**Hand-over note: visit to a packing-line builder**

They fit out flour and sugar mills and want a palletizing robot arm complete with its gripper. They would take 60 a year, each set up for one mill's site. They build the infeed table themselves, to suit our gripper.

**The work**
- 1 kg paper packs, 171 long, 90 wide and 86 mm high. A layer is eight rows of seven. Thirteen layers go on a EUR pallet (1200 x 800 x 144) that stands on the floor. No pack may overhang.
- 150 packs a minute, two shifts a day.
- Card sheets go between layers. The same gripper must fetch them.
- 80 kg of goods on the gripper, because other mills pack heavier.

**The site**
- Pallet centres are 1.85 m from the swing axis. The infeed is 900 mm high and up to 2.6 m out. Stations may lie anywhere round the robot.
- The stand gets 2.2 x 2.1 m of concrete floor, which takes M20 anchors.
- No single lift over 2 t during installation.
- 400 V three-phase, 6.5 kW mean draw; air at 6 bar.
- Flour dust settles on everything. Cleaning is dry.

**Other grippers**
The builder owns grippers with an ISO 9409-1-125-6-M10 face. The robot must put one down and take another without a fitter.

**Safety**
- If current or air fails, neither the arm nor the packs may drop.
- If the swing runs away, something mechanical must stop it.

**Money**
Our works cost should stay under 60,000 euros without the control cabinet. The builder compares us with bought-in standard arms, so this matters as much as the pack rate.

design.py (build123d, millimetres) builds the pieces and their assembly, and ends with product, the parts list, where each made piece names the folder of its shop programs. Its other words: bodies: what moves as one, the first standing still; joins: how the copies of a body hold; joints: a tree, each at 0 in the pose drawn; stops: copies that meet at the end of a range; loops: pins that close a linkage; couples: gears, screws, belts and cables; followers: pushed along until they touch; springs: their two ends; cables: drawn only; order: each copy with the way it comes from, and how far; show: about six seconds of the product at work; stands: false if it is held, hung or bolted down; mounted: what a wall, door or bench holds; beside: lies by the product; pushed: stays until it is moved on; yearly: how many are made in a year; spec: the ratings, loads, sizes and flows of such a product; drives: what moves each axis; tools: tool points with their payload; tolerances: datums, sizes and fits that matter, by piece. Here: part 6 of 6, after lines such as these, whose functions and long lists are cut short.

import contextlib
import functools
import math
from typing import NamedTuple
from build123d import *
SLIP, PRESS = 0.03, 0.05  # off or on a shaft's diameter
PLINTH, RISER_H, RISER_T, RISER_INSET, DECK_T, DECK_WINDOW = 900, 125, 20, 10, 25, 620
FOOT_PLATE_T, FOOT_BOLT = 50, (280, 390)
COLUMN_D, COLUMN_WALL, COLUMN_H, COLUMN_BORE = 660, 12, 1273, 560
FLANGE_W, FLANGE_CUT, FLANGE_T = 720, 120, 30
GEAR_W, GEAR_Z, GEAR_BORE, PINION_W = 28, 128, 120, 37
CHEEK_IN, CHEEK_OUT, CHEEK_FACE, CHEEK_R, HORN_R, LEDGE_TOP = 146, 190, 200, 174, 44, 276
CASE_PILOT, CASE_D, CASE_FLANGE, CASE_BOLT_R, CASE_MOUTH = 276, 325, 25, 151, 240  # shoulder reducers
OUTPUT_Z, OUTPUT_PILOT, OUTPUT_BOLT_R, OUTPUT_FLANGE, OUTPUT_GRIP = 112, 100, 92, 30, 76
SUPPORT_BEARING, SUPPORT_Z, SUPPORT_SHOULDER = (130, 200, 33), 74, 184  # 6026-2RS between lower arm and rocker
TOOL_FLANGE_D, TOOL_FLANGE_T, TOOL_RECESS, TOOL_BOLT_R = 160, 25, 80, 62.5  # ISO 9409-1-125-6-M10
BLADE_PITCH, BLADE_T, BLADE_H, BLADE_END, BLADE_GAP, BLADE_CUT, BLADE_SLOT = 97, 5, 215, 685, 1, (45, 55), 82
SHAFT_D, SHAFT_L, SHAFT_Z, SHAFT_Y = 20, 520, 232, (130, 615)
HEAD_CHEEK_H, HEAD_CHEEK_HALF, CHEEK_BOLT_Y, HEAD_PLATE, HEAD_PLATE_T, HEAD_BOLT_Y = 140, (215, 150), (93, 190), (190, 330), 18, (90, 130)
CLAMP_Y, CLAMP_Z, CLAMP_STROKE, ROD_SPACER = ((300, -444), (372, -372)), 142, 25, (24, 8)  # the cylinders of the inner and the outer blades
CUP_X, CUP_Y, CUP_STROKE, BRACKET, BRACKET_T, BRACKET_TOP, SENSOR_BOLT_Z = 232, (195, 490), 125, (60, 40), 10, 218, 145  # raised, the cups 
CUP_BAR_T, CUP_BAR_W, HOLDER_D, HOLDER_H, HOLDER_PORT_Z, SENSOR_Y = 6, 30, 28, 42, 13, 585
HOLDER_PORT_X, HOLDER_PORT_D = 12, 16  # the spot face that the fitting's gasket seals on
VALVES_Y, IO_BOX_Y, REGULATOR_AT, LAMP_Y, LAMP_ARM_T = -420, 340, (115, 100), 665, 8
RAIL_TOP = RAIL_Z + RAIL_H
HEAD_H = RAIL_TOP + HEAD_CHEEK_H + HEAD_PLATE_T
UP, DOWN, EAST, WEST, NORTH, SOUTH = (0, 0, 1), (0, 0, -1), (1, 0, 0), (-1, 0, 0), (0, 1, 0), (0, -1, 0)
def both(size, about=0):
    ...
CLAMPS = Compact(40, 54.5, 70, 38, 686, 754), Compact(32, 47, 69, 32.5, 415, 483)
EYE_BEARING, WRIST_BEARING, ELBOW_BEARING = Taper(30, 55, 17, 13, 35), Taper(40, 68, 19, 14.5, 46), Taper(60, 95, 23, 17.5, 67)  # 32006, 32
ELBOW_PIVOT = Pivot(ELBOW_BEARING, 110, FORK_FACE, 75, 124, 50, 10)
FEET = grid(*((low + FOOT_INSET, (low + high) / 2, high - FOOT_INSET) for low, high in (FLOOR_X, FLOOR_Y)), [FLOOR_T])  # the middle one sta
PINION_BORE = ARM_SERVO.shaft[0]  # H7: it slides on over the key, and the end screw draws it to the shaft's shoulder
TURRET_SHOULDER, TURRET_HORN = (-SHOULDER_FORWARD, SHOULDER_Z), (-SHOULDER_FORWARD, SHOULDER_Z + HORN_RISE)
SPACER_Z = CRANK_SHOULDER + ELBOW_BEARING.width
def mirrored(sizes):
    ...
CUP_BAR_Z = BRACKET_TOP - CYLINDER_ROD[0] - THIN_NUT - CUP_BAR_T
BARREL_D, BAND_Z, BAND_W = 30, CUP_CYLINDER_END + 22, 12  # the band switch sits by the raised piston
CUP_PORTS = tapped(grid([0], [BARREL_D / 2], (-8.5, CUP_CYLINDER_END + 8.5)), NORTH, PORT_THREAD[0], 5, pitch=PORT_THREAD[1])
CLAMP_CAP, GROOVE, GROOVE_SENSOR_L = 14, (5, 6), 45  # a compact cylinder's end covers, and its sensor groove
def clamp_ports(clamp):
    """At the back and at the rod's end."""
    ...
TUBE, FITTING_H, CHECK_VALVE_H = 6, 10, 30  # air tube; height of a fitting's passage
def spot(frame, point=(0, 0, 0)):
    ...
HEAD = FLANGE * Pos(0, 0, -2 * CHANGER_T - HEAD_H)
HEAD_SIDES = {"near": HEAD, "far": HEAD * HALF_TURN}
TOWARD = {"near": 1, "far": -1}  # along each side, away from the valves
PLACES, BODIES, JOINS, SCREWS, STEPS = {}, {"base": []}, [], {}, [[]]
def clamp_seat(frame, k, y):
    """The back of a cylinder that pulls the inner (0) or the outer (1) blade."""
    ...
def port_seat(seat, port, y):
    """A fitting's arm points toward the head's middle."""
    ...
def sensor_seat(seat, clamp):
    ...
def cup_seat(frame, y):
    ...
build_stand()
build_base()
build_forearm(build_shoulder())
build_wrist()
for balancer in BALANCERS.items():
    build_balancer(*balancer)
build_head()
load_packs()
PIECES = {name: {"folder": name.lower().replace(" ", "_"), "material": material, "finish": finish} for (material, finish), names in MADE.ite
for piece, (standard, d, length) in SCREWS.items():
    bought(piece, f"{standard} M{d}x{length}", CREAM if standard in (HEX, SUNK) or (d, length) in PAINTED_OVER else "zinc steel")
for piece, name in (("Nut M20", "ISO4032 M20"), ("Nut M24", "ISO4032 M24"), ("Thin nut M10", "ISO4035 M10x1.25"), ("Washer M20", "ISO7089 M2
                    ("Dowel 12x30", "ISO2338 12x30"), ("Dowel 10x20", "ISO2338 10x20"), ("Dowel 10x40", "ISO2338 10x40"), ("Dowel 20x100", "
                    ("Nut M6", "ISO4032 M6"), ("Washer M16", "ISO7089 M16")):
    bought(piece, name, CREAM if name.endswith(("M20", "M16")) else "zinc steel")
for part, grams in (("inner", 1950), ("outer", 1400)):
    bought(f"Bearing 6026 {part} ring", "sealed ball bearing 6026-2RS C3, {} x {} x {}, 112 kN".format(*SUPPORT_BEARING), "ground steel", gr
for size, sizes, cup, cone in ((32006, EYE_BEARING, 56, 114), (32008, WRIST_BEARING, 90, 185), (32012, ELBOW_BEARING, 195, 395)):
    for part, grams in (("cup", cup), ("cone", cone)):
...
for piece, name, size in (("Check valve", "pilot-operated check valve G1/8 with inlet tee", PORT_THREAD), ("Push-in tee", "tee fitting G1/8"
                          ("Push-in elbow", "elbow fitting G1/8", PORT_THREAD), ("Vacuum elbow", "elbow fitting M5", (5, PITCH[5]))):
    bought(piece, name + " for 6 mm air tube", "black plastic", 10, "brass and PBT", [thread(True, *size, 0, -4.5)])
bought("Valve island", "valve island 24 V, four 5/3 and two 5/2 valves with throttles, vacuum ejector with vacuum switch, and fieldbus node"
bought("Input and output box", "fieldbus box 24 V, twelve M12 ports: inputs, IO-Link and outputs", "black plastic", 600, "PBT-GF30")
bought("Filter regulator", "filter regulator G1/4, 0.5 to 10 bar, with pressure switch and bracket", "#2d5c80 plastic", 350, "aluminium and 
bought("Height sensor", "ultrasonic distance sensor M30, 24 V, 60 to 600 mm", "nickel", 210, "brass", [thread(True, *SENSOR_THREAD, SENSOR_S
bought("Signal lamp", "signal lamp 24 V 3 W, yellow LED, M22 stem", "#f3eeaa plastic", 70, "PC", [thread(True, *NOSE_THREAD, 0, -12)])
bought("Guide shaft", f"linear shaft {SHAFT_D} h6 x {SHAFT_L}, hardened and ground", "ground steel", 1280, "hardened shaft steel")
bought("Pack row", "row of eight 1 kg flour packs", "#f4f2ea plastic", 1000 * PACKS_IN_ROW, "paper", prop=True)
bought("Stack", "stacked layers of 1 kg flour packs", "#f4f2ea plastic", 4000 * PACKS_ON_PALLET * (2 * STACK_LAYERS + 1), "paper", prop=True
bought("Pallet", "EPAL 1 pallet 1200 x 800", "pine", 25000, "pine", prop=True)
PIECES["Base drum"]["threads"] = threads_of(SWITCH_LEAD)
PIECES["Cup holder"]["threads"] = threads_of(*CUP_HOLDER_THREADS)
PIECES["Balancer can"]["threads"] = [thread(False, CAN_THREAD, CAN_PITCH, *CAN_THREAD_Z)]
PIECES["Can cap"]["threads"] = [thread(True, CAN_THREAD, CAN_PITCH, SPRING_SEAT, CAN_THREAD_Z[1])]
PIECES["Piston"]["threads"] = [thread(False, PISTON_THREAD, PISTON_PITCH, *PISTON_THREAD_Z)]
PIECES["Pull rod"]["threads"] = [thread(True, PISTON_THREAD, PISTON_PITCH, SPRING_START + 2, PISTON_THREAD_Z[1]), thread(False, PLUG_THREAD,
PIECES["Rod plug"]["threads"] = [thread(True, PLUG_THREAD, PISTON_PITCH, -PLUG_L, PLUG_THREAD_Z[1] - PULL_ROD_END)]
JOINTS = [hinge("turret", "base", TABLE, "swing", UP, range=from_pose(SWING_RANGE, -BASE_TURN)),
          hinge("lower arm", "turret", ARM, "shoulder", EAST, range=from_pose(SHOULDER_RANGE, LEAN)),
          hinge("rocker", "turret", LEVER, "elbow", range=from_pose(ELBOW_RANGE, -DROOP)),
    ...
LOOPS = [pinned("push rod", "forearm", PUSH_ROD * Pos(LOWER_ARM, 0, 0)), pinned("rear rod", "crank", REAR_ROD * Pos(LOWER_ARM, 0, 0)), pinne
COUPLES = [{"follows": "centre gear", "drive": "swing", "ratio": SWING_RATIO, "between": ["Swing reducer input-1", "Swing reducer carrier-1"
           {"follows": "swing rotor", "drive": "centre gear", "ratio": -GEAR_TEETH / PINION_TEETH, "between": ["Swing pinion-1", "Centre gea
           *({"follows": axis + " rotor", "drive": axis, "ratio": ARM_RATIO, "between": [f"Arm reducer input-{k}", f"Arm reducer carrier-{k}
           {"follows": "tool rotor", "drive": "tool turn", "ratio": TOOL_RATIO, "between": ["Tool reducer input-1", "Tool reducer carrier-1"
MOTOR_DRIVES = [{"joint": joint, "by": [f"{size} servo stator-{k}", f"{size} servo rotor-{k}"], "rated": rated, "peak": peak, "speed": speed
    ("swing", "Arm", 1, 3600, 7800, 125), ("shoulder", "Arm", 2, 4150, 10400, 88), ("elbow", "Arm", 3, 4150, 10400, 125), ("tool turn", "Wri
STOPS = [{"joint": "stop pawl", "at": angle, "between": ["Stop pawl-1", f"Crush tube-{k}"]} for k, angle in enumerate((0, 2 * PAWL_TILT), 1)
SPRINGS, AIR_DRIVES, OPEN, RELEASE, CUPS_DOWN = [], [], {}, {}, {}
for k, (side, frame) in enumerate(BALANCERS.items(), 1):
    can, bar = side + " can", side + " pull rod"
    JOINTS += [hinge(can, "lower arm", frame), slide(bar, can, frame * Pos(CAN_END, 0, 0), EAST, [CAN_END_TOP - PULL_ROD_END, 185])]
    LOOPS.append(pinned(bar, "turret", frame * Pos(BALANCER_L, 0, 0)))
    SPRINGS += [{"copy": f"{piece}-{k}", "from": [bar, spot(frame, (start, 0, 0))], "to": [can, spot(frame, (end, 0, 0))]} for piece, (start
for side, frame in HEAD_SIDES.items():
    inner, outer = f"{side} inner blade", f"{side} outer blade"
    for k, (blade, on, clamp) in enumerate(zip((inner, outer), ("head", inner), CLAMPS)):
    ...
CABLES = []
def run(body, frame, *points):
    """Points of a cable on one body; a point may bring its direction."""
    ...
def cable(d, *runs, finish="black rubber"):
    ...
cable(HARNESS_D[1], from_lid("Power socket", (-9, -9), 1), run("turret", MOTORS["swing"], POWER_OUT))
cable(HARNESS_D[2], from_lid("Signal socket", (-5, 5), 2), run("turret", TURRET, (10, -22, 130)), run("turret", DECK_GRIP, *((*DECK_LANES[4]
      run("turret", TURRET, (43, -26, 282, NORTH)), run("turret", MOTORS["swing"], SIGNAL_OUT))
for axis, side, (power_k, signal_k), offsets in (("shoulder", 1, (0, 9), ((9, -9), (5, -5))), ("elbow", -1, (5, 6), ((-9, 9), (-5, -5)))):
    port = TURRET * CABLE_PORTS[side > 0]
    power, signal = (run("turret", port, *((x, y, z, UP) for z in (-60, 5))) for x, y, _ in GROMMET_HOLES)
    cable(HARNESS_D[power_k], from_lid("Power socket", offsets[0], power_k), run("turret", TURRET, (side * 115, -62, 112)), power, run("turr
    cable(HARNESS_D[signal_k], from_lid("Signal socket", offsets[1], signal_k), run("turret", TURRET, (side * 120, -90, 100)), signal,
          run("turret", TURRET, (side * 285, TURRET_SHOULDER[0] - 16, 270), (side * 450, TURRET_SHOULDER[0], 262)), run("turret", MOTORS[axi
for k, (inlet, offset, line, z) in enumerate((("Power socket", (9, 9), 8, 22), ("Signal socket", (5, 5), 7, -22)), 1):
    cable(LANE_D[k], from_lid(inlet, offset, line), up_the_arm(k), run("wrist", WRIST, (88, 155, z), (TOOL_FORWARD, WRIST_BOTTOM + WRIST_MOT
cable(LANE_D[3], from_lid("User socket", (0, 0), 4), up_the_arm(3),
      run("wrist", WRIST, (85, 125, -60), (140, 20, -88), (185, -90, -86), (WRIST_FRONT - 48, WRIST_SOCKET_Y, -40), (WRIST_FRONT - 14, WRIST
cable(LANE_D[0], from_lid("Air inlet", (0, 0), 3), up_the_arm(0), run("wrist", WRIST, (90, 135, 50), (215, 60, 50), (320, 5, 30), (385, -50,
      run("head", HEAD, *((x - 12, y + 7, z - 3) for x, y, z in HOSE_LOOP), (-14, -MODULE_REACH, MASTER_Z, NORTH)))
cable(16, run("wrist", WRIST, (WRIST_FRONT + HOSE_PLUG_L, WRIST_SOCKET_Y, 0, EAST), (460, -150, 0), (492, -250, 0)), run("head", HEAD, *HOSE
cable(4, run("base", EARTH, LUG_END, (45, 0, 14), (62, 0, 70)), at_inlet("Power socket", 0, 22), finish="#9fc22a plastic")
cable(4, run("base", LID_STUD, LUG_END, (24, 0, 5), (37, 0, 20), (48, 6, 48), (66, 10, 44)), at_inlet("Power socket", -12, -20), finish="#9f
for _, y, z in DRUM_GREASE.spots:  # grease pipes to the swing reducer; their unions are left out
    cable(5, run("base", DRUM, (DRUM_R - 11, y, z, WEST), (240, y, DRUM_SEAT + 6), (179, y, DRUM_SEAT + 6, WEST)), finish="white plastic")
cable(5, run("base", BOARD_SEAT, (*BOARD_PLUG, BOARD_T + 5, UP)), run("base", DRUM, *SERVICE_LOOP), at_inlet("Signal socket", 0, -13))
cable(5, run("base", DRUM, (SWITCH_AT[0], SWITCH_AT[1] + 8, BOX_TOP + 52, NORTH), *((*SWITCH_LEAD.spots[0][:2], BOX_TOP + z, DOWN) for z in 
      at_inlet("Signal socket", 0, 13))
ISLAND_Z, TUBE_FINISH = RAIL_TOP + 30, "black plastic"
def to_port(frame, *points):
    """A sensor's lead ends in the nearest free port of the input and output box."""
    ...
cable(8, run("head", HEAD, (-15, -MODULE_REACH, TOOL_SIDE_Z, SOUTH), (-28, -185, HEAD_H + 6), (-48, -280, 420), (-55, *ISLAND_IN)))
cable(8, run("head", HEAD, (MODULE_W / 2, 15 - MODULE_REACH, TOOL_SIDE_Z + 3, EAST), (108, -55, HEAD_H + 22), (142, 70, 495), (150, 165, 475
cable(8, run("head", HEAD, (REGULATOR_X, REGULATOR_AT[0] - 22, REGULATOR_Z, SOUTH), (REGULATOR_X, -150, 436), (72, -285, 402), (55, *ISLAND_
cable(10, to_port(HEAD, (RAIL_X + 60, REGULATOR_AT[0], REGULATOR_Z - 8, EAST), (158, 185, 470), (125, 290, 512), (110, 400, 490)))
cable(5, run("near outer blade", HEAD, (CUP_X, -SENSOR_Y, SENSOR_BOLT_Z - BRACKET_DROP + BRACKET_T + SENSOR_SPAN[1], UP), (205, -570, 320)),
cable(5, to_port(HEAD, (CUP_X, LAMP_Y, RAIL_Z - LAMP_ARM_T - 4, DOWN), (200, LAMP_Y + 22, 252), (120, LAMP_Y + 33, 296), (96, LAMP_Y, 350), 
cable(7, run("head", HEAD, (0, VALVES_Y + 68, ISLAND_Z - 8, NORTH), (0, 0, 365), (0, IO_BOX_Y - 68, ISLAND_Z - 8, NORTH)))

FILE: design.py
for side, frame in HEAD_SIDES.items():
    inner, outer, toward, tube_x = side + " inner blade", side + " outer blade", TOWARD[side], CUP_X + 15 + FITTING_H
    along, island_y, box_y = (0, toward, 0), toward * VALVES_Y, toward * IO_BOX_Y
    for k, (_, _, z) in enumerate(CUP_PORTS.spots):
        tees = [(tube_x, toward * (y + way), BRACKET_TOP - z, along) for y in sorted(mirrored(CUP_Y)) for way in (-16, 16 * (y < CUP_Y[1]))]
        under_shafts = [] if k else [(tube_x, toward * y, SHAFT_Z - 20, along) for y in both(SHAFT_Y[0])]
        cable(TUBE, run("head", frame, (66, island_y - toward * (60 - 17 * k), ISLAND_Z, EAST)),
              run(outer, frame, (205, toward * -555, 395) if k else (250, toward * -545, 275), *tees[:4], *under_shafts, *tees[4:]), finish=TUBE_FINISH)
    for end, name in ((-1, "first"), (1, "second")):
        tee_x, tee_z, ys = CUP_X + HOLDER_PORT_X + FITTING_H, CUP_BAR_Z - HOLDER_H + HOLDER_PORT_Z, sorted((end * y for y in CUP_Y), reverse=toward < 0)
        beyond, goal = lambda far: ys[1] + toward * far, island_y + toward * (58 - 9 * (end == toward))
        bight = [(x, beyond(far), z) for x, far, z in ((tee_x + 26, 106, tee_z - 25), (tee_x + 40, 206, tee_z + 10), (tee_x + 30, 166, tee_z + 75), (tee_x - 10, 81, tee_z + 135), (185, 56, 350))]
        cable(TUBE, run(f"{side} {name} cup bar", frame, *((tee_x, y + toward * way, tee_z, along) for y in ys for way in (-16 * (y != ys[0]), 16))), run(outer, frame, *bight),
              run("head", frame, (140, beyond(56) + math.copysign(70, goal - ys[1]), 390), (66, goal, ISLAND_Z + 10, WEST)), finish=TUBE_FINISH)
        switch = cup_seat(frame, end * CUP_Y[0])
        cable(3, run(outer, switch, (0, -BARREL_D / 2 - 5, BAND_Z, DOWN), (0, -45, BAND_Z - 35)), to_port(frame, *[(135, 0, 425)] * (end != toward), (110, box_y - toward * 90, 440)))
    for k, (clamp, body) in enumerate(zip(CLAMPS, ("head", inner))):
        for n, y in enumerate(CLAMP_Y[k]):
            seat, inward = clamp_seat(frame, k, y), -math.copysign(1, y)
            checks = [port_seat(seat, port, y) for port in clamp_ports(clamp).spots]
            for m, (fitting, other) in enumerate(zip(checks, reversed(checks))):
                near, far = (20, clamp.length - 20)[::(-1) ** m]
                cable(TUBE, run(body, fitting, (-16, 0, FITTING_H, WEST)), run(body, seat, (-inward * (42 + 16 * m), clamp.width / 2 + 36 + 8 * m, near), (-inward * (22 + 8 * m), clamp.width / 2 + 60 + 22 * m, far)),
                      run(body, other, (0, 0, CHECK_VALVE_H, DOWN)), finish=TUBE_FINISH)  # each line's pressure opens the other port's valve
                x, z = (112 + 12 * m, 300 + 12 * n) if k else (14 + 18 * m, 305 + 12 * n)
                goal = island_y + toward * (-26 + 17 * (2 * n + m)) if k else island_y - toward * 30 * (y * toward < 0)
                rise, way = y + inward * 62, math.copysign(1, goal - y - inward * 62)
                lane = [(x, rise + way * 50, z), (x, goal - way * 60, z + 20 * k)] if abs(goal - rise) > 150 else []
                cable(TUBE, run(body, fitting, (16, 0, FITTING_H, EAST)), run(body, frame, (x, rise, 240)),
                      run("head", frame, *lane, (66, goal, ISLAND_Z - 8, WEST) if k else (x, goal, RAIL_TOP, UP)), finish=TUBE_FINISH)
        sensor, x = sensor_seat(clamp_seat(frame, k, CLAMP_Y[k][0]), clamp), k * BLADE_PITCH + 30
        cable(3, run(body, sensor, (GROOVE[1] / 2, 0, 6, EAST)), run(body, frame, (x, CLAMP_Y[k][0] + 62, 200)),
              to_port(frame, *(((x, CLAMP_Y[k][0] + 150, 320), (x / 2, box_y + 130, 420)) if toward > 0 else ((x, 260, 330), (x, 0, 400), (x, box_y + 120, 425)))))


def flange_tolerances(face, inward):
    """An ISO 9409 face: the recess locates, the dowel hole clocks."""
    recess = [TOOL_RECESS / 2, 0, face + 4 * inward]
    return {"general": "ISO 2768-mK", "datums": [[-TOOL_BOLT_R - 10, 0, face], recess],
            "features": [{"at": recess, "size": "H7", "ra": 1.6}, {"at": [TOOL_BOLT_R, 0, face + 6 * inward], "d": 10, "size": "H7", "position": 0.05}]}


def faced_tolerances(face):
    """A mounting face of the stand, milled after welding."""
    return {"general": "ISO 2768-mK", "datums": [face], "features": [{"at": face, "place": 0.05, "ra": 3.2}]}


def pilot_tolerances(side, seat, size, position):
    """A link's pilot runs in line with its seat for the ball bearing."""
    pilot = [OUTPUT_PILOT / 2, 0, side * (OUTPUT_Z - 5)]
    return {"general": "ISO 2768-mK", "datums": [[OUTPUT_BOLT_R, 0, side * OUTPUT_Z], pilot],
            "features": [{"at": pilot, "size": "H7", "ra": 1.6}, {"at": [seat / 2, 0, SUPPORT_Z - SUPPORT_BEARING[2] / 2], "size": size, "position": position, "ra": 1.6}]}


CHEEK_BORE = [CHEEK_FACE - 20, TURRET_SHOULDER[0], TURRET_SHOULDER[1] + CASE_PILOT / 2]
SPACER_ENDS = [[(ELBOW_BEARING.bore + ELBOW_BEARING.abutment) / 4, 0, z] for z in (SPACER_Z, ELBOW_PIVOT.cup_z)]
TOLERANCES = {"Tool flange": flange_tolerances(0, 1), "Head plate": flange_tolerances(HEAD_PLATE_T, -1),
              "Riser deck": faced_tolerances([FOOT_BOLT[1], 0, DECK_T]), "Foot plate": faced_tolerances([FOOT_BOLT[1], 0, 0]), "Column flange": faced_tolerances([COLUMN_D / 2, 0, FLANGE_T]),
              "Lower arm": pilot_tolerances(-1, SUPPORT_BEARING[1] + SLIP, "JS7", 0.04), "Rocker": pilot_tolerances(1, SUPPORT_BEARING[0] + SLIP, "js7", 0.025),
              "Turret": {"general": "ISO 2768-mK", "datums": [[CHEEK_FACE, CHEEK_BORE[1], CHEEK_BORE[2] + 10], CHEEK_BORE], "features": [{"at": CHEEK_BORE, "size": "H7", "ra": 1.6}]},
              "Swing pinion": {"features": [{"at": [-PINION_BORE / 2, 0, PINION_W / 2], "size": "H7", "ra": 0.8}]},
              "Elbow spacer": {"datums": SPACER_ENDS[:1], "features": [{"at": SPACER_ENDS[1], "place": 0.005, "ra": 0.8}]},  # about the length that the gauged stack asks
              "together": [["Column flange", "Base drum"], ["Turret table", "Turret"], ["Forearm hub", "Forearm beam"]]}
OVER_STACK = {"swing": -12.1, "shoulder": 4.1, "elbow": -37, "tool turn": -8.9}
LIFTED = {"shoulder": -4.6, "elbow": -30.3}
product = {
    "name": "Four-axis pedestal palletizing robot arm with clamp gripper",
    "yearly": 60,
    "pieces": PIECES,
    "bodies": BODIES,
    "joins": JOINS,
    "joints": JOINTS,
    "loops": LOOPS,
    "couples": COUPLES,
    "stops": STOPS,
    "followers": [{"joint": "stop pawl", "between": ["Stop pawl-1", "Turret table-1"], "pushed": True}],
    "springs": SPRINGS,
    "drives": MOTOR_DRIVES + AIR_DRIVES,
    "tools": [{"on": "Head plate-1", "at": spot(HEAD, (0, 0, HEAD_H)), "payload_kg": 80}],
    "cables": CABLES,
    "order": STEPS[0],
    "tolerances": TOLERANCES,
    "stands": False,
    "mounted": [f"Levelling foot-{k + 1}" for k in range(len(FEET))],
    "beside": ["Pallet-1", "Stack-1"],
    "show": [{"move": {**OVER_STACK, **LIFTED}, "seconds": 1},
             {"move": OVER_STACK, "seconds": 0.6},
             {"move": RELEASE, "seconds": 0.4},
             {"move": LIFTED, "seconds": 0.5},
             {"move": {"shoulder": -25, "elbow": 10, "swing": 90, "tool turn": 100, **OPEN}, "seconds": 1.5},
             {"move": {**dict.fromkeys(OPEN, 0), **CUPS_DOWN}, "seconds": 0.6},
             {"move": dict.fromkeys(CUPS_DOWN, 0), "seconds": 0.5},
             {"move": {"shoulder": 0, "elbow": 0, "swing": 0, "tool turn": 0}, "seconds": 1.5}],
    # Mass: an estimate; arm 1080 kg, head 90 kg, floor frame and pedestal 1700 kg.
    "spec": {"grams": 2870000, "volts": 400, "watts": 6500, "mates": [["Tool flange-1", "PCD 125"]],
             # The cups' passage holds 0.6 bar of vacuum, not pressure
             "flows": [{"of": "air", "bar": 0.6, "in": spot(PLACES["Suction cup fitting"][0], (0, 0, -12)), "out": spot(PLACES["Vacuum tee"][0], (14, 0, FITTING_H)), "bore": 2}]},
}
